Hello,

We build packaging and handling machines, and we need an AC servo motor with a built-in encoder for their direct-driven and geared axes. We will take about 5,000 a year. It is a middle-priced product: it must hold its price against other good motors, but not against the cheapest.

It should give 10 N m continuously at standstill, 30 N m at peak and 4,500 rpm at most. At 3,000 rpm we need 7 N m continuously, in air at 40 °C, bolted to a metal plate. Slow moves must be smooth, so please keep cogging under 0.2 N m peak to peak. No holding brake is needed.

The mounting is fixed by our gearheads: a 110 mm square flange, a spigot of 95 x 3 mm and four M8 screws on a 130 mm circle. The shaft end is smooth, 19 k6 x 40 mm, with an M6 centre hole. Coupling hubs up to 75 mm across may come back as far as the flange face, and nothing but the shaft may touch them. Belts pull with 690 N across the middle of the shaft end at 3,000 rpm, with up to 140 N along it. The bearings should last 15,000 hours at that.

Behind the flange face we have 270 mm. The body must stay within the flange's square, and the connectors within 90 mm of the shaft's axis, all on one side. Mass should stay below 13.5 kg.

Our drives run from 480 V mains. They use an eight-pin M23 power connector, which also carries a PTC winding sensor, and a twelve-pin M23 signal connector. The encoder must give 1,024 sine and cosine periods a turn and an absolute position over 4,096 turns by RS-485, from 7 to 12 V. It must keep count without power or a battery, and be replaceable without pulling the rotor.

The machines are hosed down, so we ask for IP56.

Regards

The designer's answer:

**What the axis asks of the motor**

Lengths run rearward from the flange face. The belt pull acts 20 mm in front of it. With bearing centres at 17 and 187 mm, the front bearing carries 690 × 207 / 170 = 840 N and the rear one 150 N. At the air gap, 10 N m is 333 N at 30 mm radius.

**Fitting the torque into a 110 mm square**

1. *The lamination stack is the body.* A 5 mm housing tube would take that much off the stack on every side and put a joint in the heat's path. Instead, four M5 x 180 screws clamp the bare stack between two castings. They run in lobes beside corner flutes. At 5 kN each and friction of 0.15, they hold 4 × 5,000 × 0.15 × 0.058 = 174 N m, against the 30 N m peak.

2. *Twelve tooth coils and eight poles.* A distributed winding has coil heads that cross and grow long. A coil round one tooth stands only 12 mm off the stack. Bore 60 and a 140 mm rotor core put the 333 N on 26,400 mm², or 12.6 kPa, which is modest for a motor without a fan.

3. *The winding suits 480 V.* A tooth carries 1.84 mWb. With 106 turns and 419 rad/s electrical at 1,000 rpm, that gives 100 V between lines, or 96 V after skew. At 4,500 rpm that is 432 V, before the drop in the winding. Torque is 1.6 N m/A cold and 1.45 hot, so 10 N m takes 6.9 A. Four 2.1 ohm coils in parallel make 0.73 ohm a phase when hot, and 3 × 6.9² × 0.73 = 104 W.

**Making it turn smoothly**

4. *The skew is in the rotor.* Skewed stator sheets would twist the flutes and the screw holes. Twelve slots and eight poles cog every 15 degrees, so four rotor packs stand 3.75 degrees apart. All rotor sheets are alike, with four key notches, and each pack uses another notch.

5. *Surface magnets under a bandage.* Thirty-two NdFeB magnets sit on an octagon 50 mm across. At 4,500 rpm each pulls with 0.0165 × 0.027 × 471² = 99 N. Eight of them put 126 N of hoop tension on 35 × 0.4 mm of glass tape, or 9 MPa. The air gap left is 0.6 mm.

**Carrying the belt without growing longer**

6. *The front bearing nests inside the coil heads.* Placed ahead of them, it would add at least 16 mm and use up most of the 27 mm to spare. Its hub enters the stator bore by 9 mm and centres the shield, with 0.04 mm of play.

7. *6205 in front, 6203 at the rear.* The front bearing is held both ways and the rear one floats, pushed forward by a 70 N wave washer. Outward thrust adds to the washer: 0.56 × 855 + 1.95 × 210 = 0.89 kN, rotor weight included. With a 14 kN rating that gives 3,900 million turns, or 21,600 h at 3,000 rpm. Rearward thrust of 140 N beats the washer, so a selected shim limits the outer ring's end play to 0.05 mm.

8. *C45 shaft.* The weakest section is the 18.5 mm undercut at the shoulder. Bending gives 22 MPa and 30 N m gives 24 MPa in shear, together 47 MPa before the notch effect. Even a notch factor of 3 makes that 141 MPa, below the 280 MPa or so that normalised C45 bears in alternating bending. The core is pressed on and the key sets its angle. If the key took the whole peak, its flank would see about 10 MPa.

**Reading the angle behind a hot winding**

9. *The encoder is bought and sits on a taper.* It must be ordered with a geared turn counter, which keeps count without power or a battery. A central M5 screw draws it into the shaft. Bolting its body rigidly would load its bearings whenever the shaft moves. A spring-steel torque arm stops rotation but gives sideways and lengthwise. The encoder reaches into a cap on the cover, with 4.5 mm to spare.

10. *A bearing wall divides the winding from the encoder.* The phase and PTC leads still pass beside the encoder on their way to the power receptacle. A ring-shaped wiring board joins the 24 coil ends. Two keyed headers reach through windows in the wall. The PTC has its own header and a board strip 5.5 mm clear of live copper.

**Keeping the hose out**

11. The cover lands metal to metal and squeezes an FKM gasket by 0.5 mm. Each receptacle has an O-ring and blind screw holes. A sprung-lip seal closes the shaft. Varnish, end sealant and paint close the stack.

**How the pieces are made**

- Front shield, rear housing, cover: A380, die cast, which suits ribs and deep rooms at 5,000 a year. It asks for draft and 0.5 mm of stock on machined faces. In each bearing casting, seat and stack pilot are turned in one chucking.
- Laminations: M400-50A, 0.5 mm. Some 1.48 million stator sheets a year call for a progressive die. Rotor sheets have a die of their own.
- End insulators: PPS-GF40, moulded; one shape serves both ends.
- Slot liners: PPSU, extruded and cut. Wedges: PPSU, die cut.
- Shaft: turned, milled, seal track hardened, ground between centres.
- Balance rings: 6061-T6, turned.
- Wiring board: FR4, four copper layers, etched.
- Torque arm: 301 spring strip, stamped and formed.
- Gasket: FKM, compression moulded.
- Bought: bearings, seal, circlips, shim, magnets, key, wire, encoder, receptacles, plugs, thermistor and fasteners.

**Leads**

- Three phase leads and earth, 1.5 mm² each, go to the power receptacle, with two thin PTC leads.
- Four pairs run from the encoder to the signal receptacle.
- The phase, PTC and encoder leads have slack beside the encoder, so a receptacle can be drawn out. The earth lead is short, and its lug is unscrewed first.
- Earth lands on a bare pad. Spring pins and weld seams carry it through the stack to the shield.

**Order of assembly**

1. Weld the stack on a mandrel; fit liners and insulators; wind; add wedges, thermistor and board; impregnate.
2. Build the rotor between its balance rings, wind the bandage, magnetise and balance; press on the rear bearing.
3. Fit spring pin, front bearing, shim and circlip in the shield. Press the shield on through the inner ring, then add the shaft circlip and seal.
4. Put the other spring pin and the wave washer in the rear housing, set the stator on it, guide the rotor in against the magnets' pull and tighten the tie screws.
5. Fit receptacles, plugs, earth, encoder and cover.

To replace an encoder, take off the cover, unplug the encoder, push the phase leads aside, and undo the taper screw and the arm's four foot screws. The rotor stays in place.

**Check against the brief**

| Target | Verdict |
|---|---|
| 10 N m at standstill | To be tested; 6.9 A, 104 W copper loss |
| 30 N m peak | To be tested; about 21 A hot, above the phase header's 20 A |
| 4,500 rpm | Met unloaded on 480 V: 432 V; under load to be tested |
| 7 N m at 3,000 rpm, 40 °C | To be tested; estimate 8 N m, winding 125 °C |
| Cogging under 0.2 N m | To be tested; estimate 0.05 N m before end effects and tolerances |
| Flange, spigot, holes, shaft end | Met as drawn: 110 mm square, 95 x 3 mm, four 9 mm holes on 130 mm, 19 k6 x 40 mm with M6 |
| Hubs up to 75 mm | Met: seal and ribs lie 1 mm behind the face, 86 mm clear across |
| 15,000 h bearing life | Fatigue life met by calculation: 21,600 h; grease life in the hot motor to be tested |
| 270 mm behind the face | Met: 243 mm |
| Body in the square; connectors within 90 mm | Met: castings and stack measure 110 mm. On the stack, the rating label would stand 0.15 mm outside. It sits crosswise on a plain side of the rear housing instead, where the draft has taken off at least 0.26 mm, and so stays 0.11 mm inside the square. The connectors stand out to 80 mm, and their farthest rim is 84 mm from the axis |
| Below 13.5 kg | Met by estimate: 11 kg specified, about 12 kg adding up the drawn parts |
| Connectors, PTC, encoder signals | Met by the bought units: M23 with 8 and 12 pins, triple PTC, 1,024 periods, 4,096 turns, RS-485, 7 to 12 V. Counting without power isn't shown: the encoder's entry in the parts list must name the geared counter |
| Encoder replaceable | Access met, with the rotor in place; freeing the taper, which holds by itself, to be tested. The model has no back-off thread or puller yet, so one must be specified with the encoder |
| IP56 | To be tested |
| Middle price, 5,000 a year | Not costed; parts, tooling and assembly have to be priced against other good motors |

Limits and open points:

- 10 N m holds only to about 2,000 rpm by estimate. Above 3,000 rpm the motor is for rapid moves.
- On 400 V mains it would stop short of 4,500 rpm: 400 / 96 gives 4,170 rpm unloaded.
- The phase header is rated 20 A, so the hot peak slightly exceeds it and must be brief. This stays open: it needs a stronger header, or a short-time rating from the maker.
- Without power the shaft turns freely.
- The encoder's temperature behind a hot stator still has to be measured, and compared with its maker's limit before release.

design.py (build123d, millimetres) builds the pieces and their assembly, and ends with product, the parts list, where each made piece names the folder of its shop programs. Its other words: bodies: what moves as one, the first standing still; joins: how the copies of a body hold; joints: a tree, each at 0 in the pose drawn; flexible: thin and springy; cables: drawn only; order: each copy with the way it comes from, and how far; show: about six seconds of the product at work; stands: false if it is held, hung or bolted down; mounted: what a wall, door or bench holds; in_place: wound, tied or threaded where it sits; carries: the load of its use; yearly: how many are made in a year; spec: the ratings, loads, sizes and flows of such a product; drives: what moves each axis; tools: tool points with their payload. Part 1 of 2:

FILE: design.py
"""AC servo motor, 110 mm flange: 8 poles, 12 tooth coils, 10 N m, multiturn encoder, no brake.

Every piece is built along its own z, which points to the rear of the motor; its +x is the side of the connectors.
"""
import math

from build123d import *


# Outside
WIDTH = 110
FLANGE_T, FLANGE_R, FLANGE_EDGE = 14, 5, 0.8
PARTING = FLANGE_T - FLANGE_EDGE  # of the shield's die, where the flange's rounded back edge begins
SHIELD_L, STACK_L, HOUSING_L = 20, 148, 54
FLUTE, LOBE_R, ROOT_R = 35.5, 5.5, 6  # a flute's walls from the middle, and its radii
LOBE = (WIDTH / 2 - LOBE_R, FLUTE - LOBE_R)  # centre of the lobe that a tie screw runs in
SPIGOT_D, SPIGOT_H = 95, 3
MOUNT_CIRCLE, MOUNT_D = 130, 9  # the flange of 110-frame servo motors and gearheads: spigot 95, four M8 on a circle of 130
POCKET_W, POCKET_H, POCKET_BLEND = 13, 5.5, 1.5  # pockets for the heads of the tie screws, rounded where they open to the side
COVER_T, COVER_INSET = 6.5, 0.8
COVER_SCREW_AT = (LOBE[0] + 0.5, LOBE[1] + 0.5)
RECESS_R, RECESS_H = 6, 3  # recesses for the heads of the cover screws
CAP_D, CAP_H, CAP_WALL = 85, 14.5, 2.5
STACK_END = SHIELD_L + STACK_L
HOUSING_END = STACK_END + HOUSING_L

# Cover gasket: the cover lands on the housing's bare face, and the groove squeezes the gasket by 0.5, a quarter of its height
GASKET_W, GASKET_H, GASKET_EDGE = 1.5, 2, 0.7
GASKET_INSET, GASKET_BYPASS, GASKET_R = 2.9, 3.45, 4  # its middle from the outline and from the screws, which stay outside it
GLAND_W, GLAND_DEPTH = 2.1, 1.5

# Castings
STOCK = 0.5  # on faces that are machined
DRAFT_OUT, DRAFT_FLANGE, DRAFT_EDGE, DRAFT_HOUSING = 1.5, 1, 10, 0.7
DRAFT_IN, DRAFT_DEEP, DRAFT_DEEPEST, DRAFT_STEEP = 2.5, 2, 1.8, 5
CAST_R, SMALL_R = 1.2, 0.8  # inside corners
LEAD_D, TIE_LEAD, DRAFT_LEAD = 3.7, 20, 3.5  # cored leads of holes that are drilled
TIE_LEAD_D, TIE_CLEAR = 5, 7.5  # the tie screws' threads begin behind a clearance bore
LEAD_IN = 0.5
WALL, REAR_WALL = 3.5, 4.2  # side walls at the mouths, from the stack's outline
BAY_R, SHIELD_BOSS_R, TIE_BOSS_R, COVER_BOSS_R = 2.4, 7, 4, 4.4
SHIELD_FLOOR = 5  # of the room for the front coil heads
CORNER_DEPTH, DOWEL_BACK_D, DOWEL_BACK = 9, 6, 7
CORNER_POCKET = [(38.2, 39.6, 3), (38.2, 51.5, 1.6), (34.5, 51.5, 1.6), (34.5, 38.8, 2), (39.4, 33.9, 1.6), (41.9, 36.4, 1.6)]
HUB_D, HUB_END, HUB_LIP_D, DRAFT_HUB = 60.6, 29, 37, 1
ABUTMENT_D, ABUTMENT_H = 46, 0.5  # the shoulder touches only the bearing's outer ring
PILOT_PLAY, PILOT_RELIEF = 0.04, 0.3  # the shield's hub centres in the stator's bore, the stator's step in the housing
RELIEF_D, RELIEF_FLOOR, RELIEF_HUB_D = 87, 2.4, 46  # the ribbed relief inside the spigot
RIBS, RIB_W, NOSE = 8, 3, 1  # ribs, boss and seal lie behind the flange's plane, clear of any hub on the shaft
BULKHEAD, BULKHEAD_T = 22, 3  # the housing's bearing wall
REAR_HUB_D, REAR_HUB_FROM, REAR_HUB_TO, REAR_HOLE_D = 48, 12, 30, 20
PAD_D, PAD_TOP = 10, 29  # pads for the torque arm and the earth lug
EARTH_AT, EARTH_TURN = (21, 34), -50
LIP_BORE, LIP_PLAY, LIP_H, LIP_T, LEDGE = 96, 0.1, 2.5, 3, 1  # the cover's lip centres it
LIP_D, LIP_DEPTH = LIP_BORE - LIP_PLAY, LIP_H + 0.5

# Fasteners
TIE_D, TIE_L, TIE_THREAD, TIE_HOLE, TIE_TAP = 5, 180, 25, 5.5, 20
DOWEL_D, DOWEL_L, DOWEL_DEPTH, DOWEL_WALL, DOWEL_SLOT = 5, 16, 8, 1, 0.6  # ISO 8752; it clocks a casting and earths it to the stack
COVER_SCREW_D, COVER_SCREW_L, COVER_HOLE, COVER_TAP = 3, 10, 3.2, 8
SMALL_D, SMALL_L, SMALL_HOLE = 3, 6, 3.4  # screws of the torque arm
EARTH_D, EARTH_L = 4, 8

# Stator
SHEET = 0.5
SLOTS, BORE_D = 12, 60
TOOTH_W, SLOT_FLOOR, SLOT_TIP, SLOT_MOUTH, SLOT_R = 8, 45, 31.5, 3, 0.75
HALF_PITCH = 180 / SLOTS
STEP_D, STEP_L = 100, 3  # the round step on the stack's rear end
STEP_END, IRON_L = STACK_END + STEP_L, STACK_L + STEP_L
PEG_AT, PEG_HOLE, PEG_D, PEG_L = 47.6, 2.4, 2.2, 5
GROOVE_AT, GROOVE_W, GROOVE_H = 44.8, 4, 0.3  # the shallow groove along one wall of each flute takes a weld seam
LINER_T, LINER_CUFF, LINER_LIP, LINER_PLAY = 0.5, 4.5, 1.7, 0.1  # cuff and wall give 5 mm of creepage from coil to stack
LINER_L, LINED = IRON_L + 2 * LINER_CUFF, LINER_PLAY + LINER_T
WEDGE_W, WEDGE_T, WEDGE_R = 7, 0.5, 1
INSULATOR_D, INSULATOR_R, EAR_R = 96, 0.8, 1.9
BRIM_AT, BRIM_T = LINER_CUFF + 0.2, 1  # the insulator's brim covers the ends of the liners and stops them
INSULATOR_T = BRIM_AT + BRIM_T
CUFF_PLAY, DRAFT_CUFF, DRAFT_MOULD = 0.2, 3, 0.7  # the openings widen toward the stack, and lead the cuffs in
HOLLOW_FROM, HOLLOW_TO, HOLLOW_W, HOLLOW_H = 33, 45.6, 4, 3.7
GUARD, GUARD_H = [(32.7, 1.6), (31.4, 6.6), (30.4, 6.6), (31.1, 2)], 10  # half of a wall that keeps a coil head off the rotor and the shield's hub
POST_AT, POST_W, POST_T, POST_H = 44.6, 15, 2, 10.5  # walls behind the coil heads
TOWER_W, TOWER_H, LUG_W, LUG_H = 4.6, 13, 2.6, 1.2  # towers carry the board, and four lugs clock it
COIL_FROM, COIL_TO, COIL_GAP = 32.8, 44.3, 2  # along the tooth; the gap that the needle leaves
WIRE_D, WRAP_TURNS = 0.63, 3
WRAP_PIN_AT, WRAP_PIN_D, WRAP_PIN_L, WRAP_PIN_DEPTH, WRAP_PIN_SEAT, WRAP_BOSS_D = (46.3, 3.8), 1, 9.5, 4.5, 0.99, 3
BOARD_D, BOARD_BORE, BOARD_T, COIL_HOLE, PHASE_HOLE, SENSOR_HOLE = 96, 57, 1.6, 1.3, 1.7, 0.8
NOTCH_AT, NOTCH_W = POST_AT - 0.2, LUG_W + 0.6
SENSOR_W, SENSOR_L, SENSOR_OUT, SENSOR_R = 4, 14, 4, 36
SENSOR_PADS_R = (30.3, 32.8)
# Headers on the board reach through windows in the bearing wall: along the radius, across it, height
PHASE_HEADER, PHASE_HEADER_R, PHASE_TURN, PHASE_PITCH = (8, 22.5, 11), 37, 165, 7.62
SENSOR_HEADER, SENSOR_HEADER_R, SENSOR_TURN, SENSOR_PITCH = (7.5, 5, 9), 37.75, HALF_PITCH, 2.5
HEADER_WALL, HEADER_FLOOR, HEADER_TAIL, HEADER_GRIP, HEADER_KEY, WINDOW_PLAY = 1, 3, 2.2, 5, 1.2, 1.25
PHASE_PIN_D, PHASE_SOCKET_D, SENSOR_PIN_D, SENSOR_SOCKET_D, SHROUD = 1.4, 2.8, 0.6, 1.4, 1.5  # the contacts lie back in their housings
LABEL_L, LABEL_W, LABEL_T, LABEL_AT = 50, 30, 0.15, 204  # crosswise on the rear housing, far enough back for the draft to keep it inside the square

# Rotor
POLES, PACKS, PACK_L = 8, 4, 35
CORE_AF, CORE_BORE, CORE_HOLE, CORE_HOLES_R = 50, 30, 7, 20
CORE_L = PACKS * PACK_L
CORE_END = STEP_END + 1  # the front balance ring stays behind the bearing's shoulder with all four packs at their longest
CORE_AT = CORE_END - CORE_L
SKEW = 360 / math.lcm(SLOTS, POLES) / PACKS  # from pack to pack, so that their cogging cancels: 0.05 N m is left of 3.9
MAGNET_W, MAGNET_D, MAGNET_EDGE, MAGNET_PLAY, NIB_H, NIB_R = 18, 58, 0.3, 0.1, 0.8, 0.25
MAGNET_L = PACK_L - 0.5  # it fits on the shortest pack, clear of the nibs of the skewed packs beside it
BANDAGE_T = 0.4
KEY_W, KEYWAY_DEPTH, NOTCH_DEPTH, KEY_PLAY = 4, 2.5, 1.8, 0.04  # DIN 6885 section 4 x 4; it sets the skew, and the press fit takes the torque
BALANCE_W, BALANCE_L, BALANCE_DEPTH = 3, 120, 3.4  # a groove in the keyway's floor offsets the steel of the key that stands above the shaft
RING_D, RING_T, RING_HUB_D, RING_L, RING_EDGE = 50, 2.5, 35, 6, 0.3
RING_FIT = 0.07  # shrunk on; half of it is left at 120 C

# Shaft and bearings
SHAFT_D, SHAFT_L = 19, 40  # IEC 60072 shaft end 19 k6 x 40, with its shoulder in the flange's plane
CENTRE_TAP_D, CENTRE_TAP, CENTRE_DRILL, CENTRE_SINK = 6, 16, 21, 9.6  # DIN 332 D M6
FRONT_BEARING, FRONT_RING_D, FRONT_AT = (25, 52, 15), 33.6, 9.5  # 6205
REAR_BEARING, REAR_RING_D, REAR_AT = (17, 40, 12), 24.4, 181  # 6203
JOURNAL_FIT, SEAT_FIT, FLOAT_PLAY = 0.01, 0.04, 0.02  # k5 journals; press fit of the core; sliding outer ring
RING_BORE = CORE_BORE + SEAT_FIT - RING_FIT
SEAL_RAMP, SEAL_LAND = 1.4, 6.2  # lead-in for the seal's lips, and the end of their hardened track, which the bearing passes freely
COLLAR_D, COLLAR_L, SHOULDER_D, TAIL_D, SHAFT_END = 34, 2, 22, 16, 200
UNDERCUT_W, UNDERCUT_H = 2, 0.25
TAPER_D, TAPER_L, TAPER = 9.25, 12, 1 / 10  # encoder taper 1:10
TAPER_TAP, TAPER_DRILL = 24, 27
BORE_CLIP_T, BORE_CLIP_GROOVE, BORE_CLIP_SLOT = 2, 55, 2.15  # DIN 472 52 x 2
BORE_CLIP_LUG, BORE_CLIP_B, BORE_CLIP_HOLE, BORE_CLIP_GAP = 6.7, 4.7, 2.5, 7.6
SHIM_OD, SHIM_ID, SHIM_T = 51.8, 42, 0.5  # DIN 988 42 x 52; its thickness is chosen to leave the outer ring 0.05 of end play at most
SHAFT_CLIP_T, SHAFT_CLIP_GROOVE, SHAFT_CLIP_SLOT = 1.2, 23.9, 1.3  # DIN 471 25 x 1.2
SHAFT_CLIP_LUG, SHAFT_CLIP_B, SHAFT_CLIP_HOLE, SHAFT_CLIP_GAP = 4.4, 3, 2, 4.2
WAVE_OD, WAVE_ID, WAVE_T, WAVE_H = 39.6, 33.2, 0.5, 1.9
SEAL_D, SEAL_OD, SEAL_W = 24, 40, 5  # DIN 3760 form AS
FRONT_SHOULDER = FRONT_AT + FRONT_BEARING[2]
BORE_CLIP_AT = FRONT_SHOULDER + SHIM_T
BORE_GROOVE_AT = BORE_CLIP_AT + BORE_CLIP_T - BORE_CLIP_SLOT  # the circlip bears on the groove's rear flank
REAR_SEAT_END = REAR_AT + REAR_BEARING[2] + WAVE_H - STACK_END
COLLAR_AT = CORE_END + RING_L

# Encoder and torque arm
ENCODER_AT, ENCODER_D, ENCODER_L, ENCODER_PAD = 204, 50, 32, 0.7
ENCODER_SHAFT_D, ENCODER_SHAFT_L, ENCODER_SCREWS_R = 12, 22, 17
CENTRAL_D, CENTRAL_L, CENTRAL_SEAT = 5, 40, 14
SOCKET_AT, PLUG_W, PLUG_H, PLUG_L = 25, 11, 5, 9
ARM_T, ARM_R, ARM_D, ARM_BORE, ARM_W = 0.4, 1.6, 44, 15, 20
ARM_LEG, ARM_SCREWS_R, ARM_REACH, ARM_CORNER, ARM_TOE_R, ARM_PITCH = 26.5, 32.5, 37, 3, 2, 12
# The legs give along the line that joins them; across it, the eyes for the encoder's screws give on four narrow blades
BLADE_W, BLADE_FROM, BLADE_TO, BLADE_R, EYE_W, ARM_WEB = 1.5, 4.5, 17, 1.5, 7, 25
ARM_DROP = ENCODER_AT - STACK_END - PAD_TOP

# Connectors and leads
PORT_AT, PORT_PITCH, PORT_HOLE, PORT_SEAT_FROM = 39, 29, 17, 26
PORT_FACE, PORT_INSIDE, PORT_RIB = 54, 47.3, 2.8  # ribs behind the screws keep their holes blind
M23_FLANGE, M23_T, M23_SCREWS, M23_HOLE = 25, 2.5, 19.8, 2.7  # M23 flange receptacle
M23_D, M23_NECK, M23_NECK_L, M23_H, M23_BORE, M23_PILOT = 23, 21.5, 9, 26, 19.5, 4
INSERT_D, INSERT_BACK, INSERT_H, PIN_L = 15, 8, 12, 9
PORT_SCREW_D, PORT_SCREW_L, PORT_TAP, PORT_DRILL, PORT_DRILL_D = 2.5, 6, 4.3, 5, 2.05
ORING_D, ORING_CORD, ORING_DEPTH, ORING_W = 19, 1.5, 1.2, 2
TERMINAL_W, TERMINAL_T, TERMINAL_REACH, TERMINAL_D, TERMINAL_BARREL = 8, 0.8, 12, 3.9, 5  # DIN 46234 4-2.5
LOCK_D, LOCK_BORE, LOCK_T = 7.6, 4.1, 0.9
PHASE_WIRE, SENSOR_WIRE, PAIR = 2.1, 0.9, 1.5
LOOP_ANGLE, LOOP_AT, LOOP_R = 50, 212, 7  # the leads have slack beside the encoder, so that a receptacle can be drawn out

UP = (Align.CENTER, Align.CENTER, Align.MIN)
KEY_SEAT = Pos(0, 0, CORE_AT + CORE_L / 2) * Plane.YZ.offset(CORE_BORE / 2 - KEYWAY_DEPTH).location


def turned(point, angle):
    c, s = math.cos(math.radians(angle)), math.sin(math.radians(angle))
    return (point[0] * c - point[1] * s, point[0] * s + point[1] * c, *point[2:])


def around(points, count):
    return [turned(p, 360 * k / count) for k in range(count) for p in points]


def mirrored(half):
    return half + [(p[0], -p[1], *p[2:]) for p in reversed(half) if abs(p[1]) > 1e-9]


TIES, COVER_SCREWS = around([LOBE], 4), around([COVER_SCREW_AT], 4)
FREE_LOBES = around([(LOBE[0], -LOBE[1])], 4)
DOWELS = FREE_LOBES[:1]
MOUNTS = around([turned((MOUNT_CIRCLE / 2, 0), 45)], 4)
PEGS = around([(PEG_AT, 0)], 4)
ARM_PADS = around([(0, ARM_SCREWS_R)], 2)
ARM_SCREWS = around([(side * ARM_PITCH / 2, ARM_SCREWS_R) for side in (1, -1)], 2)
ENCODER_SCREWS = around([(ENCODER_SCREWS_R, 0)], 2)
PHASE_AT, SENSOR_AT = turned((PHASE_HEADER_R, 0), PHASE_TURN), turned((SENSOR_HEADER_R, 0), SENSOR_TURN)
PHASE_PINS = [(0, k * PHASE_PITCH) for k in (-1, 0, 1)]
SENSOR_PINS = [(side * SENSOR_PITCH / 2, 0) for side in (-1, 1)]
PHASE_PADS = [turned((PHASE_HEADER_R + x, y), PHASE_TURN) for x, y in PHASE_PINS]
SENSOR_PADS = [turned((r, 0), SENSOR_TURN) for r in SENSOR_PADS_R]
SENSOR_TURNS = [SENSOR_TURN + 2 * HALF_PITCH * k for k in (-1, 0, 1)]  # three slots in a row: each phase touches two beads
COIL_ENDS = around(mirrored([WRAP_PIN_AT]), SLOTS)
NOTCH_TURNS = [180 / POLES + 360 * k / PACKS + (k - (PACKS - 1) / 2) * SKEW for k in range(PACKS)]  # each pack takes the key in another notch
PORTS = (PORT_PITCH / 2, -PORT_PITCH / 2)  # power, signal
PORT_SCREWS = around([(M23_SCREWS / 2, M23_SCREWS / 2)], 4)
POWER_PINS = [(-3, 4.2), (-4.8, 0), (-3, -4.2), (1.5, 0)]
SMALL_PINS = [(1.6, 5.4), (4.8, 2.8), (4.8, -2.8), (1.6, -5.4)]
SIGNAL_PINS = around([(5.7, 0)], 9) + around([(2.1, 0)], 3)


def rounded(corners):
    """Start, crown and end of the arc at each corner (x, y, radius)."""
    spots, rounds = [Vector(*c[:2]) for c in corners], []
    for k, (spot, (*_, radius)) in enumerate(zip(spots, corners)):
        back, ahead = (spots[k - 1] - spot).normalized(), (spots[(k + 1) % len(spots)] - spot).normalized()
        half = math.radians(back.get_angle(ahead)) / 2
        tangent, crown = radius / math.tan(half), radius / math.sin(half) - radius
        rounds.append((spot + back * tangent, spot + (back + ahead).normalized() * crown, spot + ahead * tangent) if radius else (spot,))
    return rounds


def outline(corners):
    """A face from corners (x, y, radius)."""
    rounds = rounded(corners)
    with BuildSketch() as face:
        with BuildLine():
            for before, this in zip([rounds[-1], *rounds], rounds):
                Line(before[-1], this[0])
                if len(this) == 3:
                    ThreePointArc(*this)
        make_face()
    return face.sketch


def section(points):
    """A half section (radius, z), to be revolved about z."""
    return Plane.XZ * outline([(r, z, 0) for r, z in points])


def fluted(inset=0.0, groove=False):
    """Corners of the body's outline: a square with four flutes, each between two lobes."""
    half, wall, lobe = WIDTH / 2 - inset, FLUTE - inset, max(LOBE_R - inset, 2)
    a, b = GROOVE_AT + GROOVE_W / 2, GROOVE_AT - GROOVE_W / 2
    dip = [(a, wall, 0.3), (a - GROOVE_H, wall - GROOVE_H, 0.3), (b + GROOVE_H, wall - GROOVE_H, 0.3), (b, wall, 0.3)] if groove else []
    return around([(half, wall, lobe), *dip, (wall, wall, ROOT_R + inset), (wall, half, lobe)], 4)


def room(wall, bosses, boss_r, ledge=0.0, ports=False):
    """Corners of the room inside a casting: it follows the outline, and leaves a boss in each lobe that takes a screw or dowel."""
    diagonal, corners = 2 * (FLUTE + ROOT_R) - math.sqrt(2) * (ROOT_R + wall + ledge), []
    half, side, a, b = WIDTH / 2 - wall, FLUTE - wall, LOBE[0] - boss_r, LOBE[1] - boss_r
    chord = sum(COVER_SCREW_AT) - math.sqrt(2) * boss_r
    inner, outer, slope = (PORT_PITCH - M23_SCREWS) / 2 + PORT_RIB, (PORT_PITCH + M23_SCREWS) / 2 - PORT_RIB, half - PORT_INSIDE
    ribs = [(PORT_INSIDE, inner, BAY_R), (half, inner + slope, BAY_R), (half, outer - slope, BAY_R), (PORT_INSIDE, outer, BAY_R)]
    for quarter in range(0, 360, 90):
        for way in (-1, 1):
            boss = any(math.dist(p, turned((LOBE[0], way * LOBE[1]), quarter)) < 1 for p in bosses)
            if ports:  # the encoder's room: each boss runs across its corner, and carries the gasket
                x = half if quarter else PORT_INSIDE
                lobe = ([] if quarter else ribs) + ([(x, chord - x, BAY_R), (chord - side, side, BAY_R)] if boss else [(x, side, BAY_R)])
            elif boss:
                lobe = [(half, b, BAY_R), (a, b, side - b - BAY_R - 0.2), (a, side, BAY_R)]
            else:
                lobe = [(half, side, BAY_R)]
            corners += [turned((x, way * y, r), quarter) for x, y, r in (lobe + [(diagonal - side, side, 2 * BAY_R)])[::way]]
    return corners


def slot_corners(inset=0.0):
    """Half a slot about +x, from its floor's middle to the back of the tooth tip."""
    t, deep, flank, x = math.radians(HALF_PITCH), SLOT_FLOOR - inset, TOOTH_W / 2 + inset, SLOT_TIP + inset
    spots = [(deep / math.cos(t), 0), turned((deep, -flank), HALF_PITCH), (x, x * math.tan(t) - flank / math.cos(t))]
    return [(*p, SLOT_R - inset) for p in spots]


def slot():
    return mirrored(slot_corners() + [(SLOT_TIP, SLOT_MOUTH / 2, 0.3), (BORE_D / 2 - 1, SLOT_MOUTH / 2, 0.3)])


def rotor_corners():
    """An octagon with a nib between each two magnet seats."""
    a, b = CORE_AF / 2, MAGNET_W / 2 + MAGNET_PLAY
    return around([(a + NIB_H, -b, NIB_R), (a, -b, NIB_R), (a, b, NIB_R), (a + NIB_H, b, NIB_R)], POLES)


def key_notch():
    x, y = CORE_BORE / 2, (KEY_W + KEY_PLAY) / 2
    return mirrored([(x + NOTCH_DEPTH, y, NIB_R), (x - 1, y, NIB_R)])


def oblong(x, y, radius):
    return mirrored([(x / 2, y / 2, radius), (-x / 2, y / 2, radius)])


def drafted(corners, z, height, draft, edge=0.0):
    """A drafted prism on z, from corners that run counter-clockwise; edge rounds its far end."""
    with BuildPart() as prism:
        extrude(Pos(0, 0, z) * outline(corners), amount=abs(height), dir=(0, 0, math.copysign(1, height)), taper=draft)
        if edge:
            fillet(prism.faces().sort_by(Axis.Z)[-1 if height > 0 else 0].edges(), edge)
    return prism.part


def cone(d, z, height, draft, edge=0.0):
    """A round boss or core pin that tapers away from z."""
    tip = d / 2 - abs(height) * math.tan(math.radians(draft))
    with BuildPart() as pin:
        revolve(Plane.XZ * outline([(0, z, 0), (d / 2, z, 0), (tip, z + height, edge), (0, z + height, 0)]), Axis.Z)
    return pin.part


def rings(builder, z):
    """The full circles that lie at height z."""
    return builder.edges().filter_by(GeomType.CIRCLE).filter_by_position(Axis.Z, z - 0.01, z + 0.01).filter_by(lambda e: e.is_closed)


def flare(depth, draft=DRAFT_IN):
    return depth * math.tan(math.radians(draft))


def blind_hole(d, depth, drill=None, drill_depth=None, sink=0.3):
    """A hole down from z = 0 with a sunk mouth and the drill's point; a thread is drawn at d above its core drill."""
    drill, drill_depth = drill or d, drill_depth or depth
    core = [(drill / 2, -depth), (drill / 2, -drill_depth)] if drill_depth > depth else []
    point = drill / 2 / math.tan(math.radians(70))
    with BuildPart() as hole:
        revolve(section([(0, 0), (d / 2 + sink, 0), (d / 2, -sink), (d / 2, -depth), *core, (0, -drill_depth - point)]), Axis.Z)
    return hole.part


# ---- Castings

def shield_bore_core():
    """The die's pin for the bearing seat and the lip behind the seal, drawn to the rear."""
    top, floor = HUB_END + STOCK, FRONT_AT + STOCK
    with BuildPart() as core:
        add(cone(FRONT_BEARING[1] - 2 * STOCK, top, floor - top, DRAFT_IN, SMALL_R))
        add(cone(HUB_LIP_D - 2 * STOCK, floor, NOSE + SEAL_W - STOCK - floor, DRAFT_STEEP))
    return core.part


def shield_tie_cores():
    """The die's pins for the tie screws' holes, drawn to the rear."""
    top = SHIELD_L + STOCK
    return [Pos(*p) * cone(TIE_HOLE - STOCK, top, POCKET_H - top, DRAFT_IN) for p in TIES]


def shield_relief():
    """The relief inside the spigot: a recess, and bays between the ribs from boss to rim."""
    front, a = -SPIGOT_H - STOCK, RELIEF_HUB_D / 2
    b = RELIEF_D / 2 - flare(NOSE - front, DRAFT_STEEP) - CAST_R
    with BuildPart() as relief:
        add(cone(RELIEF_D, front, NOSE - front, DRAFT_STEEP, SMALL_R))
        with BuildSketch(Plane.XY.offset(NOSE)) as bays:
            Circle(b)
            Circle(a + CAST_R, mode=Mode.SUBTRACT)
            with PolarLocations((a + b) / 2, RIBS, 180 / RIBS):
                Rectangle(b - a + 2, RIB_W, mode=Mode.SUBTRACT)
            fillet(bays.vertices(), BAY_R)
        extrude(amount=RELIEF_FLOOR - NOSE, taper=DRAFT_STEEP)
        fillet([e for floor in relief.faces().group_by(Axis.Z)[-1] for e in floor.edges()], SMALL_R)
    return relief.part


def front_shield_casting():
    top, r, square = SHIELD_L + STOCK, POCKET_W / 2, around([(WIDTH / 2, WIDTH / 2, FLANGE_R)], 4)
    with BuildPart() as shield:
        add(drafted(square, PARTING, -PARTING - STOCK, DRAFT_FLANGE))
        add(drafted(square, PARTING, FLANGE_EDGE, DRAFT_EDGE, FLANGE_EDGE))
        add(drafted(fluted(), PARTING, top - PARTING, DRAFT_OUT))
        add(cone(SPIGOT_D + 2 * STOCK, -STOCK, -SPIGOT_H, DRAFT_IN))
        with PolarLocations(0, 4):
            half = [(WIDTH / 2 + 5, r + 4, 1), (WIDTH / 2 + 0.5, r + 4, 1), (WIDTH / 2 - 0.4, r, POCKET_BLEND), (LOBE[0] - r + 0.5, r, r - 0.5)]
            pocket = [(x, LOBE[1] + y, radius) for x, y, radius in mirrored(half)]
            add(drafted(pocket, -STOCK, POCKET_H + STOCK, DRAFT_IN, 0.5), mode=Mode.SUBTRACT)
            add(drafted(CORNER_POCKET, -STOCK, CORNER_DEPTH + STOCK, DRAFT_IN, SMALL_R), mode=Mode.SUBTRACT)  # thins the flange's corner
        with Locations(*DOWELS):
            add(cone(DOWEL_BACK_D, -STOCK, DOWEL_BACK + STOCK, DRAFT_STEEP, CAST_R), mode=Mode.SUBTRACT)
            add(cone(LEAD_D, top, -DOWEL_DEPTH - 1, DRAFT_LEAD, SMALL_R), mode=Mode.SUBTRACT)
        add(drafted(room(WALL, TIES + DOWELS, SHIELD_BOSS_R), top, SHIELD_FLOOR - top, DRAFT_IN, CAST_R), mode=Mode.SUBTRACT)
        high = HUB_END + STOCK - SHIELD_FLOOR
        add(cone(HUB_D + 2 * flare(high, DRAFT_HUB), SHIELD_FLOOR, high, DRAFT_HUB, SMALL_R))
        fillet(rings(shield, SHIELD_FLOOR), CAST_R)
        add(shield_relief(), mode=Mode.SUBTRACT)
        add(shield_bore_core(), mode=Mode.SUBTRACT)
        add(cone(SEAL_OD - 2 * STOCK, NOSE, SEAL_W - STOCK, DRAFT_STEEP, SMALL_R), mode=Mode.SUBTRACT)
        with Locations(*MOUNTS):
            add(cone(MOUNT_D - STOCK, -STOCK, FLANGE_T + STOCK, DRAFT_IN), mode=Mode.SUBTRACT)
        add(shield_tie_cores(), mode=Mode.SUBTRACT)
    return shield.part


def shield_seat():
    """Half section of the front bearing's seat, from the hub's end to the lip."""
    r, relief = FRONT_BEARING[1] / 2, FRONT_AT - ABUTMENT_H
    return [(r + LEAD_IN, HUB_END), (r, HUB_END - LEAD_IN), (r, FRONT_AT), (ABUTMENT_D / 2, FRONT_AT), (ABUTMENT_D / 2, relief),
            (HUB_LIP_D / 2, relief), (HUB_LIP_D / 2, NOSE + SEAL_W - 2 * STOCK)]


def shield_pilot():
    """Half section of the hub's end and of the pilot that enters the stator's bore."""
    r, root = (BORE_D - PILOT_PLAY) / 2, SHIELD_L - PILOT_RELIEF
    return [(FRONT_BEARING[1] / 2 - 2, HUB_END), (r - LEAD_IN, HUB_END), (r, HUB_END - 2 * LEAD_IN), (r, root), (r + 2, root)]


def seal_seat():
    """Half section of the shaft seal's bore."""
    r = SEAL_OD / 2
    return [(r + 0.4, NOSE), (r, NOSE + 1), (r, NOSE + SEAL_W), (HUB_LIP_D / 2 - 1, NOSE + SEAL_W)]


def bored(points):
    """What a boring tool takes out, between a half section and the axis."""
    return section([(0, points[0][1]), *points, (0, points[-1][1])])


def make_front_shield():
    r, far, hub, top = SPIGOT_D / 2, -SPIGOT_H - 2 * STOCK, shield_pilot(), HUB_END + 2 * STOCK
    with BuildPart() as shield:
        add(front_shield_casting())
        face = [(0, far), (WIDTH, far), (WIDTH, 0), (r, 0), (r, LEAD_IN - SPIGOT_H), (r - LEAD_IN, -SPIGOT_H), (0, -SPIGOT_H)]
        stack_face = [*hub, (hub[-1][0], SHIELD_L), (WIDTH, SHIELD_L), (WIDTH, top), (hub[0][0], top)]
        for cut in (section(face), section(stack_face), bored(shield_seat()), bored(seal_seat())):
            revolve(cut, Axis.Z, mode=Mode.SUBTRACT)
        with Locations((0, 0, BORE_GROOVE_AT)):
            Cylinder(BORE_CLIP_GROOVE / 2, BORE_CLIP_SLOT, align=UP, mode=Mode.SUBTRACT)
        with Locations(*MOUNTS):
            Cylinder(MOUNT_D / 2, FLANGE_T, align=UP, mode=Mode.SUBTRACT)
        with Locations(*TIES):
            Cylinder(TIE_HOLE / 2, SHIELD_L, align=UP, mode=Mode.SUBTRACT)
        with Locations(*[(*p, SHIELD_L) for p in DOWELS]):
            add(dowel_hole(), mode=Mode.SUBTRACT)
    return shield.part


def dowel_hole():
    return blind_hole(DOWEL_D, DOWEL_DEPTH + 0.5)


def housing_rear_core():
    """The die's core for the encoder's room, drawn to the rear."""
    floor, top = BULKHEAD + BULKHEAD_T, HOUSING_L + STOCK
    with BuildPart() as core:
        add(drafted(room(REAR_WALL, COVER_SCREWS, COVER_BOSS_R, LEDGE, ports=True), top, floor - top, DRAFT_DEEPEST, SMALL_R))
        add(cone(REAR_HUB_D, floor, REAR_HUB_TO - floor, 20, SMALL_R), mode=Mode.SUBTRACT)
        with Locations(EARTH_AT):
            add(cone(PAD_D + 1, floor, PAD_TOP + STOCK - floor, 8), mode=Mode.SUBTRACT)
        with Locations(*ARM_PADS):
            add(drafted(oblong(ARM_PITCH + PAD_D + 1, PAD_D + 1, PAD_D / 2), floor, PAD_TOP + STOCK - floor, 8), mode=Mode.SUBTRACT)
        fillet([e for foot in core.faces().sort_by(Axis.Z)[0].inner_wires() for e in foot.edges()], SMALL_R)
    return core.part


def housing_front_core():
    """The die's core for the coil heads' room, the bearing seat and the holes in the bearing wall, drawn to the front."""
    high, seat = BULKHEAD - REAR_HUB_FROM, REAR_SEAT_END - STOCK
    with BuildPart() as core:
        add(drafted(room(WALL, TIES + DOWELS, TIE_BOSS_R), -STOCK, BULKHEAD + STOCK, DRAFT_DEEP, CAST_R))
        add(cone(REAR_HUB_D + 2 * flare(high, 3), BULKHEAD, -high - STOCK, 3), mode=Mode.SUBTRACT)
        fillet(rings(core, BULKHEAD), CAST_R)
        add(cone(REAR_BEARING[1] - 2 * STOCK, REAR_HUB_FROM - STOCK, seat - REAR_HUB_FROM + STOCK, DRAFT_IN, CAST_R))
        add(cone(REAR_HOLE_D - 2 * STOCK, seat, REAR_HUB_TO - seat, DRAFT_STEEP))
        play = 2 * (WINDOW_PLAY + flare(BULKHEAD_T, DRAFT_STEEP))
        for (deep, wide, _), place, turn in ((PHASE_HEADER, PHASE_AT, PHASE_TURN), (SENSOR_HEADER, SENSOR_AT, SENSOR_TURN)):
            with Locations(Location(place, turn)):
                add(drafted(oblong(deep + play, wide + play, 2), BULKHEAD, BULKHEAD_T, DRAFT_STEEP))
    return core.part


def rear_housing_casting():
    with BuildPart() as housing:
        add(drafted(fluted(), -STOCK, HOUSING_L + 2 * STOCK, DRAFT_HOUSING))
        add(housing_front_core(), mode=Mode.SUBTRACT)
        add(housing_rear_core(), mode=Mode.SUBTRACT)
        with Locations(*TIES):  # cored leads for the drills
            add(cone(TIE_LEAD_D, -STOCK, TIE_LEAD, DRAFT_LEAD, SMALL_R), mode=Mode.SUBTRACT)
        with Locations(*DOWELS):
            add(cone(LEAD_D, -STOCK, DOWEL_DEPTH + 1, DRAFT_LEAD, SMALL_R), mode=Mode.SUBTRACT)
    return housing.part


def housing_seat():
    """Half section of the bore for rear bearing, wave washer and shaft."""
    r = (REAR_BEARING[1] + FLOAT_PLAY) / 2
    return [(r + LEAD_IN, REAR_HUB_FROM), (r, REAR_HUB_FROM + LEAD_IN), (r, REAR_SEAT_END), (REAR_HOLE_D / 2, REAR_SEAT_END), (REAR_HOLE_D / 2, REAR_HUB_TO)]


def step_seat():
    """Half section of the bore that centres the housing on the stator's step."""
    r, deep = STEP_D / 2, STEP_L + 0.5
    return [(r + 0.3, 0), (r, LEAD_IN), (r, deep), (r - 2, deep)]


def port_plane(y):
    """The seat of a receptacle: z points out of the housing, x to the rear."""
    return Plane((PORT_FACE, y, PORT_AT), x_dir=(0, 0, 1), z_dir=(1, 0, 0))


def make_rear_housing():
    with BuildPart() as housing:
        add(rear_housing_casting())
        hub = REAR_HUB_D / 2 + 2
        face = [(0, -2 * STOCK), (WIDTH, -2 * STOCK), (WIDTH, 0), *step_seat(), (hub, step_seat()[-1][1]), (hub, REAR_HUB_FROM)]
        revolve(section(face + housing_seat() + [(0, REAR_HUB_TO)]), Axis.Z, mode=Mode.SUBTRACT)
        with Locations((0, 0, HOUSING_L)):  # land for the gasket
            Cylinder(WIDTH, 2 * STOCK, align=UP, mode=Mode.SUBTRACT)
        with Locations((0, 0, HOUSING_L - LIP_DEPTH)):  # seat for the cover's lip
            Cylinder(LIP_BORE / 2, LIP_DEPTH, align=UP, mode=Mode.SUBTRACT)
        with BuildSketch(Plane.XY.offset(PAD_TOP)):  # bare seats for the earth lug and the torque arm's feet
            with Locations(EARTH_AT):
                Circle(PAD_D / 2 + 0.5)
            with Locations(*ARM_PADS):
                SlotCenterToCenter(ARM_PITCH, PAD_D + 1)
        extrude(amount=2 * STOCK, mode=Mode.SUBTRACT)
        with Locations(*[(*p, BULKHEAD) for p in ARM_SCREWS]):
            Cylinder(SMALL_D / 2, PAD_TOP - BULKHEAD, align=UP, mode=Mode.SUBTRACT)
        with Locations((*EARTH_AT, BULKHEAD)):
            Cylinder(EARTH_D / 2, PAD_TOP - BULKHEAD, align=UP, mode=Mode.SUBTRACT)
        with Locations(*[Location(p, (180, 0, 0)) for p in TIES]):
            add(blind_hole(TIE_D, TIE_TAP, 4.2, TIE_TAP + 2.5), mode=Mode.SUBTRACT)
            add(blind_hole(TIE_HOLE, TIE_CLEAR, sink=0.15), mode=Mode.SUBTRACT)
        with Locations(*[Location(p, (180, 0, 0)) for p in DOWELS]):
            add(dowel_hole(), mode=Mode.SUBTRACT)
        with Locations(*[(*p, HOUSING_L) for p in COVER_SCREWS]):
            add(blind_hole(COVER_SCREW_D, COVER_TAP, 2.5, COVER_TAP + 2), mode=Mode.SUBTRACT)
        with Locations((PORT_FACE, 0, PORT_SEAT_FROM)):  # one flat seat for both receptacles
            Box(2, WIDTH, HOUSING_L, align=(Align.MIN, Align.CENTER, Align.MIN), mode=Mode.SUBTRACT)
        with BuildSketch(*[port_plane(y) for y in PORTS]):
            Circle(PORT_HOLE / 2)
        extrude(amount=-INSERT_BACK, mode=Mode.SUBTRACT)
        with Locations(*[port_plane(y).location * Pos(*p) for y in PORTS for p in PORT_SCREWS]):
            add(blind_hole(PORT_SCREW_D, PORT_TAP, PORT_DRILL_D, PORT_DRILL, 0.15), mode=Mode.SUBTRACT)
    return housing.part


def cover_core():
    """The die's core for the inside of lip and cap."""
    floor, wide = COVER_T + CAP_H - CAP_WALL, LIP_D / 2 - LIP_T
    r = CAP_D / 2 - CAP_WALL
    with BuildPart() as core:
        revolve(Plane.XZ * outline([(0, -LIP_H - STOCK, 0), (wide, -LIP_H - STOCK, 0), (wide - 0.4, COVER_T - 3.5, CAST_R), (r, COVER_T - 3.5, CAST_R),
                                    (r - flare(floor - COVER_T + 3.5), floor, 2), (0, floor, 0)]), Axis.Z)
    return core.part


def cover_casting():
    with BuildPart() as cover:
        add(drafted(fluted(COVER_INSET), -STOCK, COVER_T + STOCK, DRAFT_OUT, 0.5))
        add(cone(CAP_D + flare(CAP_H, DRAFT_OUT), COVER_T, CAP_H, DRAFT_OUT, SMALL_R))
        add(cone(LIP_D + 2 * STOCK, -STOCK, -LIP_H, DRAFT_IN))
        fillet(rings(cover, COVER_T) + rings(cover, -STOCK), SMALL_R)
        add(cover_core(), mode=Mode.SUBTRACT)
        with PolarLocations(0, 4):
            x, y = LOBE[0] - RECESS_R, LOBE[1] - RECESS_R
            recess = [(x, y, RECESS_R - 1), (WIDTH, y, 2), (WIDTH, WIDTH / 2, 2), (x, WIDTH / 2, 2)]
            add(drafted(recess, COVER_T, -RECESS_H, DRAFT_STEEP, 0.5), mode=Mode.SUBTRACT)
    return cover.part


def make_cover():
    r = LIP_D / 2
    with BuildPart() as cover:
        add(cover_casting())
        lip_and_land = [(0, -LIP_H), (r - LEAD_IN, -LIP_H), (r, LEAD_IN - LIP_H), (r, 0), (WIDTH, 0), (WIDTH, -2 * LIP_H), (0, -2 * LIP_H)]
        revolve(section(lip_and_land), Axis.Z, mode=Mode.SUBTRACT)
        extrude(gasket_band(GLAND_W), amount=GLAND_DEPTH, dir=(0, 0, 1), mode=Mode.SUBTRACT)
        with Locations(*COVER_SCREWS):
            Cylinder(COVER_HOLE / 2, COVER_T, align=UP, mode=Mode.SUBTRACT)
    return cover.part


def gasket_corners(inward):
    """A line that runs beside the gasket's middle: along the outline, and inside the four screws."""
    inset, convex, concave = GASKET_INSET + inward, GASKET_R - inward, GASKET_R + inward
    half, side = WIDTH / 2 - inset, FLUTE - inset
    chord, root = sum(COVER_SCREW_AT) - math.sqrt(2) * (GASKET_BYPASS + inward), 2 * (FLUTE + ROOT_R) - math.sqrt(2) * (ROOT_R + inset)
    return around([(half, -side, convex), (half, chord - half, convex), (chord - side, side, convex),
                   (root - side, side, concave), (side, root - side, concave)], 4)


def gasket_band(width):
    with BuildSketch() as band:
        add(outline(gasket_corners(-width / 2)))
        add(outline(gasket_corners(width / 2)), mode=Mode.SUBTRACT)
    return band.sketch


def make_cover_gasket():
    with BuildPart() as gasket:
        extrude(gasket_band(GASKET_W), amount=GASKET_H / 2, both=True)
        fillet(gasket.edges().group_by(Axis.Z)[0] + gasket.edges().group_by(Axis.Z)[-1], GASKET_EDGE)
    return gasket.part


# ---- Stator

def stator_openings():
    """Bore, slots and peg holes, which all sheets share."""
    with BuildSketch() as openings:
        Circle(BORE_D / 2)
        with PolarLocations(0, SLOTS, HALF_PITCH):
            add(outline(slot()))
        with Locations(*PEGS):
            Circle(PEG_HOLE / 2)
    return openings.sketch


def make_stator_lamination():
    with BuildPart() as lamination:
        with BuildSketch():
            add(outline(fluted(groove=True)))
            add(stator_openings(), mode=Mode.SUBTRACT)
            with Locations(*TIES):
                Circle(TIE_HOLE / 2, mode=Mode.SUBTRACT)
            with Locations(*FREE_LOBES):  # for the stacking pins, then the dowels
                Circle(DOWEL_D / 2, mode=Mode.SUBTRACT)
        extrude(amount=SHEET)
    return lamination.part


def make_step_lamination():
    with BuildPart() as lamination:
        with BuildSketch():
            Circle((STEP_D - PILOT_PLAY) / 2)
            add(stator_openings(), mode=Mode.SUBTRACT)
        extrude(amount=SHEET)
    return lamination.part


def liner_corners():
    """The liner's section: round the slot from one lip to the other, and back along its inside."""
    lip = [(SLOT_TIP + LINER_PLAY, LINER_LIP, 0), (SLOT_TIP + LINED, LINER_LIP, 0)]
    return mirrored(slot_corners(LINER_PLAY) + lip + slot_corners(LINED)[::-1])


def make_slot_liner():
    with BuildPart() as liner:
        extrude(outline(liner_corners()), amount=LINER_L, dir=(0, 0, 1))
    return liner.part


def make_slot_wedge():
    with BuildPart() as wedge:
        with BuildSketch():
            RectangleRounded(WEDGE_W, LINER_L, WEDGE_R)
        extrude(amount=WEDGE_T)
    return wedge.part


def make_end_insulator():
    """z = 0 lies on the stack. Below the brim it stands between the liners' cuffs; above, it carries coil heads, pins and board."""
    def post(inset, wide, z, top):
        return drafted(mirrored([(POST_AT + POST_T - inset, wide / 2, 0), (POST_AT + inset, wide / 2, 0)]), z, top - z, DRAFT_MOULD)

    back, w, nose = CUFF_PLAY - LINER_PLAY, TOOTH_W / 2 + LINED, GUARD[-1][0]
    with BuildPart() as tooth:
        add(drafted(mirrored([(SLOT_FLOOR + 1, TOOTH_W / 2 - back, 0), (nose, TOOTH_W / 2 - back, 0)]), BRIM_AT, -BRIM_AT, DRAFT_CUFF))
        brim = [(-w, BRIM_AT, 0), (w, BRIM_AT, 0), (w, INSULATOR_T, INSULATOR_R), (-w, INSULATOR_T, INSULATOR_R)]
        extrude(Plane.YZ.offset(nose) * outline(brim), amount=POST_AT - nose, dir=(1, 0, 0))
        add(drafted(mirrored([(*p, 0) for p in GUARD]), BRIM_AT, GUARD_H - BRIM_AT, DRAFT_MOULD))
    with BuildPart() as wall:
        add(post(0, POST_W, INSULATOR_T, POST_H))
        add(post(0.1, TOWER_W, POST_H, TOWER_H))
        with Locations(*mirrored([WRAP_PIN_AT])):
            add(cone(WRAP_BOSS_D, INSULATOR_T, POST_H - INSULATOR_T, DRAFT_MOULD))
            with Locations((0, 0, POST_H - WRAP_PIN_DEPTH)):
                Cylinder(WRAP_PIN_SEAT / 2, WRAP_PIN_DEPTH, align=UP, mode=Mode.SUBTRACT)
    with BuildPart() as insulator:
        add(cone(INSULATOR_D, BRIM_AT, -BRIM_AT, DRAFT_MOULD))
        mouth = SLOT_FLOOR + back + flare(BRIM_AT, DRAFT_CUFF)
        add(drafted(around([(mouth, mouth * math.tan(math.radians(HALF_PITCH)), 0)], SLOTS), 0, BRIM_AT, DRAFT_CUFF), mode=Mode.SUBTRACT)
        with BuildSketch(Plane.XY.offset(BRIM_AT)):
            Circle(INSULATOR_D / 2)
            RegularPolygon(SLOT_FLOOR - LINED, SLOTS, major_radius=False, rotation=HALF_PITCH, mode=Mode.SUBTRACT)
        extrude(amount=BRIM_T)
        with PolarLocations(0, SLOTS):
            add(tooth.part)
            add(wall.part)
        with PolarLocations((HOLLOW_FROM + HOLLOW_TO) / 2, SLOTS):
            add(drafted(oblong(HOLLOW_TO - HOLLOW_FROM, HOLLOW_W, 1.2), 0, HOLLOW_H, DRAFT_CUFF, 0.5), mode=Mode.SUBTRACT)
        with PolarLocations(0, 4):
            add(post(0.2, LUG_W, TOWER_H, TOWER_H + LUG_H))
        with Locations(*PEGS):
            add(drafted(oblong(2 * EAR_R, 2 * EAR_R, 1), BRIM_AT, -BRIM_AT, DRAFT_MOULD))
            add(cone(PEG_D, 0, -PEG_L, DRAFT_MOULD, 0.7))
    return insulator.part


def make_coil():
    """106 turns round one tooth, with each end wrapped round its pin; z = 0 is the middle of the stack."""
    # The turns are drawn as one solid
    t, window, long = math.radians(HALF_PITCH), TOOTH_W + 2 * LINED, IRON_L + 2 * INSULATOR_T
    wrap, ends = IRON_L / 2 + POST_H, mirrored([WRAP_PIN_AT])
    with BuildPart() as coil:
        for a in (COIL_FROM, COIL_TO):
            build = a * math.tan(t) - COIL_GAP / 2 / math.cos(t) - window / 2
            with BuildSketch(Plane.YZ.offset(a)):
                RectangleRounded(window + 2 * build, long + 2 * build, INSULATOR_R + build)
        loft(ruled=True)
        with BuildSketch(Plane.YZ):
            RectangleRounded(window, long, INSULATOR_R)
        extrude(amount=SLOT_FLOOR, mode=Mode.SUBTRACT)
        with BuildSketch(Plane.YZ.offset(COIL_TO - 1)):
            with Locations(*[(y, wrap + WIRE_D) for _, y in ends]):
                Circle(WIRE_D / 2)
        extrude(amount=WRAP_PIN_AT[0] - COIL_TO + 1)
        with Locations(*[(*p, wrap) for p in ends]):
            Cylinder(WRAP_PIN_D / 2 + WIRE_D, WRAP_TURNS * WIRE_D, align=UP)
            Cylinder(WRAP_PIN_D / 2, WRAP_TURNS * WIRE_D, align=UP, mode=Mode.SUBTRACT)
    return coil.part

def make_wrap_pin():
    # The barbs that hold it in the insulator are left out
    with BuildPart() as pin:
        Cylinder(WRAP_PIN_D / 2, WRAP_PIN_L, align=UP)
        chamfer(pin.edges().filter_by(GeomType.CIRCLE), 0.35)
    return pin.part


def board_face():
    with BuildSketch() as face:
        Circle(BOARD_D / 2)
        Circle(BOARD_BORE / 2, mode=Mode.SUBTRACT)
        with PolarLocations(NOTCH_AT + 3, 4):
            RectangleRounded(6, NOTCH_W, 0.6, mode=Mode.SUBTRACT)
    return face.sketch


def make_wiring_board():
    with BuildPart() as board:
        with BuildSketch():
            add(board_face())
            for pads, hole in ((COIL_ENDS, COIL_HOLE), (PHASE_PADS, PHASE_HOLE), (SENSOR_PADS, SENSOR_HOLE)):
                with Locations(*pads):
                    Circle(hole / 2, mode=Mode.SUBTRACT)
        extrude(amount=BOARD_T)
    return board.part


def plug_face(size, play):
    """A plug's section, with a key at one corner."""
    deep, wide = size[0] - 2 * HEADER_WALL + play, size[1] - 2 * HEADER_WALL + play
    return outline([(deep / 2, -wide / 2, 0), (deep / 2, wide / 2 - HEADER_KEY, 0), (deep / 2 - HEADER_KEY, wide / 2, 0),
                    (-deep / 2, wide / 2, 0), (-deep / 2, -wide / 2, 0)])


def make_header(size, pins, pin_d):
    """z = 0 is the board's top."""
    with BuildPart() as header:
        Box(*size, align=UP)
        chamfer(header.faces().sort_by(Axis.Z)[-1].edges(), 0.4)
        extrude(Pos(0, 0, HEADER_FLOOR) * plug_face(size, 0), amount=size[2], dir=(0, 0, 1), mode=Mode.SUBTRACT)
        with Locations(*pins):
            Cylinder(pin_d / 2, HEADER_FLOOR, align=UP, mode=Mode.SUBTRACT)
    return header.part


def make_header_pin(size, pin_d, tail):
    with BuildPart() as pin:
        with Locations((0, 0, -tail)):
            Cylinder(pin_d / 2, tail + size[2] - SHROUD, align=UP)
        chamfer(pin.faces().sort_by(Axis.Z)[-1].edges(), pin_d / 4)
    return pin.part


def plug_length(size):
    return size[2] - HEADER_FLOOR + HEADER_GRIP


def make_header_plug(size, pins, socket_d):
    with BuildPart() as plug:
        extrude(plug_face(size, -0.1), amount=plug_length(size), dir=(0, 0, 1))
        chamfer(plug.faces().sort_by(Axis.Z)[0].edges(), 0.4)
        with Locations((0, 0, plug_length(size) - 1.5)):  # a rim to grip
            Box(size[0] - 1, size[1] - 1, 1.5, align=UP)
        with Locations(*pins):
            Cylinder(socket_d / 2, plug_length(size), align=UP, mode=Mode.SUBTRACT)
    return plug.part


def make_plug_socket(size, pin_d, socket_d):
    # The socket's spring fingers and crimp are drawn as a plain sleeve
    with BuildPart() as socket:
        Cylinder(socket_d / 2, plug_length(size) - SHROUD, align=UP)
        Cylinder(pin_d / 2, size[2] - HEADER_FLOOR, align=UP, mode=Mode.SUBTRACT)
    return socket.part


def make_thermistor():
    with BuildPart() as sensor:
        with BuildSketch():
            RectangleRounded(SENSOR_W, COIL_GAP, 0.5)
        extrude(amount=-SENSOR_L)
    return sensor.part


def make_label():
    with BuildPart() as label:
        with BuildSketch():
            RectangleRounded(LABEL_L, LABEL_W, 2)
        extrude(amount=LABEL_T)
    return label.part


# ---- Rotor

def shaft_front():
    """Half section of the shaft from its drive end to the collar."""
    r, j, seat, groove = SHAFT_D / 2, (FRONT_BEARING[0] + JOURNAL_FIT) / 2, (CORE_BORE + SEAT_FIT) / 2, SHAFT_CLIP_GROOVE / 2
    slot_from, track = FRONT_AT - SHAFT_CLIP_SLOT, SEAL_D / 2
    return [(r - LEAD_IN, -SHAFT_L), (r, LEAD_IN - SHAFT_L), *undercut(r, 0, -1), (track - LEAD_IN, 0), (track, SEAL_RAMP), (track, SEAL_LAND),
            (j, SEAL_LAND + LEAD_IN), (j, slot_from), (groove, slot_from), (groove, FRONT_AT), (j, FRONT_AT),
            *undercut(j, FRONT_SHOULDER, -1), (seat - 0.3, FRONT_SHOULDER), (seat, FRONT_SHOULDER + 0.8),
            *undercut(seat, COLLAR_AT, -1), (COLLAR_D / 2, COLLAR_AT)]


def shaft_rear():
    """Half section of the shaft from the collar to the encoder's end."""
    j, end = (REAR_BEARING[0] + JOURNAL_FIT) / 2, REAR_AT + REAR_BEARING[2]
    return [(COLLAR_D / 2, COLLAR_AT + COLLAR_L), (SHOULDER_D / 2, COLLAR_AT + COLLAR_L), (SHOULDER_D / 2, REAR_AT), *reversed(undercut(j, REAR_AT, 1)),
            (j, end), (TAIL_D / 2, end + SEAL_RAMP), (TAIL_D / 2, SHAFT_END - LEAD_IN), (TAIL_D / 2 - LEAD_IN, SHAFT_END)]


def undercut(r, shoulder, side):
    return [(r, shoulder + side * UNDERCUT_W), (r - UNDERCUT_H, shoulder + side * UNDERCUT_W), (r - UNDERCUT_H, shoulder)]


def make_shaft():
    small = TAPER_D / 2 - TAPER_L * TAPER / 2
    with BuildPart() as shaft:
        revolve(section([(0, -SHAFT_L), *shaft_front(), *shaft_rear(), (0, SHAFT_END)]), Axis.Z)
        with Locations(Location((0, 0, -SHAFT_L), (180, 0, 0))):  # tapped centre hole
            add(blind_hole(CENTRE_TAP_D, CENTRE_TAP, 5, CENTRE_DRILL), mode=Mode.SUBTRACT)
        sink = CENTRE_SINK / 2
        revolve(section([(0, -SHAFT_L), (sink, -SHAFT_L), (0, sink / math.tan(math.radians(30)) - SHAFT_L)]), Axis.Z, mode=Mode.SUBTRACT)
        with Locations((0, 0, SHAFT_END)):  # seat and thread for the encoder
            add(blind_hole(CENTRAL_D, TAPER_TAP, 4.2, TAPER_DRILL), mode=Mode.SUBTRACT)
        revolve(section([(0, SHAFT_END), (TAPER_D / 2, SHAFT_END), (small, SHAFT_END - TAPER_L), (0, SHAFT_END - TAPER_L)]), Axis.Z, mode=Mode.SUBTRACT)
        with Locations(KEY_SEAT):  # keyway
            add(make_key(), mode=Mode.SUBTRACT)
        with BuildSketch(Plane(KEY_SEAT)):  # balance groove under the key
            SlotOverall(BALANCE_L, BALANCE_W, rotation=90)
        extrude(amount=-BALANCE_DEPTH, mode=Mode.SUBTRACT)
    return shaft.part


def make_key():
    with BuildPart() as key:
        with BuildSketch():
            SlotOverall(CORE_L, KEY_W, rotation=90)
        extrude(amount=KEY_W)
    return key.part


def make_rotor_lamination():
    with BuildPart() as lamination:
        with BuildSketch():
            add(outline(rotor_corners()))
            Circle(CORE_BORE / 2, mode=Mode.SUBTRACT)
            with Locations(*[Rot(Z=turn) for turn in NOTCH_TURNS]):
                add(outline(key_notch()), mode=Mode.SUBTRACT)
            with PolarLocations(CORE_HOLES_R, POLES):
                Circle(CORE_HOLE / 2, mode=Mode.SUBTRACT)
        extrude(amount=SHEET)
    return lamination.part


def ring_section():
    r, hub, rim, c = RING_BORE / 2, RING_HUB_D / 2, RING_D / 2, RING_EDGE
    return [(r + c, 0), (rim - c, 0), (rim, c), (rim, RING_T - c), (rim - c, RING_T), (hub, RING_T),
            (hub, RING_L - c), (hub - c, RING_L), (r + c, RING_L), (r, RING_L - c), (r, c)]


def make_balance_ring():
    with BuildPart() as ring:
        revolve(section(ring_section()), Axis.Z)
    return ring.part


def make_magnet():
    a, b, c = CORE_AF / 2, MAGNET_W / 2, MAGNET_EDGE
    with BuildPart() as magnet:
        with BuildSketch():
            add(outline(mirrored([(MAGNET_D, b, 0), (a + c, b, 0), (a, b - c, 0)])))
            Circle(MAGNET_D / 2, mode=Mode.INTERSECT)
        extrude(amount=MAGNET_L)
    return magnet.part


def tube(outside, inside, length, edge=0.0):
    with BuildPart() as ring:
        with BuildSketch():
            Circle(outside / 2)
            Circle(inside / 2, mode=Mode.SUBTRACT)
        extrude(amount=length)
        if edge:
            chamfer(ring.edges().filter_by(GeomType.CIRCLE), edge)
    return ring.part


def make_bandage():
    return tube(MAGNET_D + 2 * BANDAGE_T, MAGNET_D, CORE_L)


# ---- Bearings and seals

def ball_row(bearing, play):
    """The room that a bearing's balls run through."""
    bore, outside, width = bearing
    with BuildPart() as row:
        with Locations((0, 0, width / 2)):
            Torus((bore + outside) / 4, 0.29 * (outside - bore) / 2 + play)
    return row.part


def make_inner_ring(bearing, ring_d):
    with BuildPart() as ring:
        add(tube(ring_d, bearing[0], bearing[2], 0.3))
        add(ball_row(bearing, 0.03), mode=Mode.SUBTRACT)
    return ring.part


def make_outer_ring(bearing, ring_d):
    # The outer ring, the row of balls and the two sealing discs are drawn as one solid
    r, a, w, c = bearing[1] / 2, ring_d / 2 + 0.05, bearing[2], 0.3
    b = r - (r - bearing[0] / 2) / 4
    with BuildPart() as ring:
        revolve(section([(a, c), (b, c), (b, 0), (r - c, 0), (r, c), (r, w - c), (r - c, w), (b, w), (b, w - c), (a, w - c)]), Axis.Z)
        add(ball_row(bearing, 0))
    return ring.part


def make_shim_ring():
    return tube(SHIM_OD, SHIM_ID, SHIM_T)


def make_bore_circlip():
    outer, hole, gap, b = BORE_CLIP_GROOVE / 2, BORE_CLIP_HOLE, BORE_CLIP_GAP, BORE_CLIP_B
    reach, across = outer - BORE_CLIP_LUG + hole, gap / 2 + hole
    turn = math.asin(across / reach)
    with BuildPart() as ring:
        with BuildSketch() as flat:
            Circle(outer + b)
            with Locations((0, -0.2 * b)):
                Circle(outer - 0.8 * b, mode=Mode.SUBTRACT)
            with Locations(Rot(Z=math.degrees(turn)) * Pos(-gap / 4, -outer)):
                Rectangle(2 * hole + gap / 2, 2 * BORE_CLIP_LUG)
            mirror(about=Plane.YZ)
            Circle(outer, mode=Mode.INTERSECT)
            Rectangle(gap, 2 * outer, align=(Align.CENTER, Align.MAX), mode=Mode.SUBTRACT)
            fillet(flat.vertices(), 0.2 * b)
            with Locations(*[(side * across, -reach * math.cos(turn)) for side in (-1, 1)]):
                Circle(hole / 2, mode=Mode.SUBTRACT)
        extrude(amount=BORE_CLIP_T)
    return ring.part


def make_shaft_circlip():
    inner, lug, b = SHAFT_CLIP_GROOVE / 2, SHAFT_CLIP_LUG, SHAFT_CLIP_B
    across = (SHAFT_CLIP_GAP + lug) / 2
    down = math.sqrt((inner + lug - SHAFT_CLIP_HOLE) ** 2 - across**2)
    with BuildPart() as ring:
        with BuildSketch() as flat:
            with Locations((0, 0.2 * b)):
                Circle(inner + 0.8 * b)
            with Locations((-across, -0.6 * inner), (across, -0.6 * inner)):
                Rectangle(lug, inner + lug, align=(Align.CENTER, Align.MAX))
            Circle(inner + lug, mode=Mode.INTERSECT)
            Circle(inner, mode=Mode.SUBTRACT)
            Rectangle(SHAFT_CLIP_GAP, inner + 2 * lug, align=(Align.CENTER, Align.MAX), mode=Mode.SUBTRACT)
            fillet(flat.vertices(), 0.15 * b)
            with Locations((-across, -down), (across, -down)):
                Circle(SHAFT_CLIP_HOLE / 2, mode=Mode.SUBTRACT)
        extrude(amount=SHAFT_CLIP_T)
    return ring.part


def make_wave_washer():
    """Three waves at their working height of 1.9; 3.1 when free, so it presses with 70 N."""
    def wave(radius):
        rise, turns = (WAVE_H - WAVE_T) / 2, [math.radians(10 * i) for i in range(36)]
        return Edge.make_spline([(radius * math.cos(a), radius * math.sin(a), rise + rise * math.cos(3 * a)) for a in turns], periodic=True)

    with BuildPart() as washer:
        extrude(Face.make_surface_from_curves(wave(WAVE_ID / 2), wave(WAVE_OD / 2)), amount=WAVE_T, dir=(0, 0, 1))
    return washer.part


def make_shaft_seal():
    """z = 0 is its closed back, with the second lip. The sprung lip faces out of the motor, and grease fills the room between the two."""
    r, h, w = SEAL_D / 2, (SEAL_OD - SEAL_D) / 2, SEAL_W
    case = [(0.96, 0), (1, 0.1), (1, 0.9), (0.96, 1), (0.86, 1), (0.84, 0.95), (0.84, 0.28)]
    lip = [(0.3, 0.28), (0.25, 0.42), (0.3, 0.56), (0.4, 0.6), (0.4, 0.74), (0.34, 0.86), (0.14, 0.86), (0, 0.72),
           (0.205, 0.28), (0, 0.14), (0, 0.08), (0.22, 0.1), (0.28, 0)]
    with BuildPart() as seal:
        revolve(section([(r + a * h, b * w) for a, b in case] + [(r + a * w, b * w) for a, b in lip]), Axis.Z)
    return seal.part
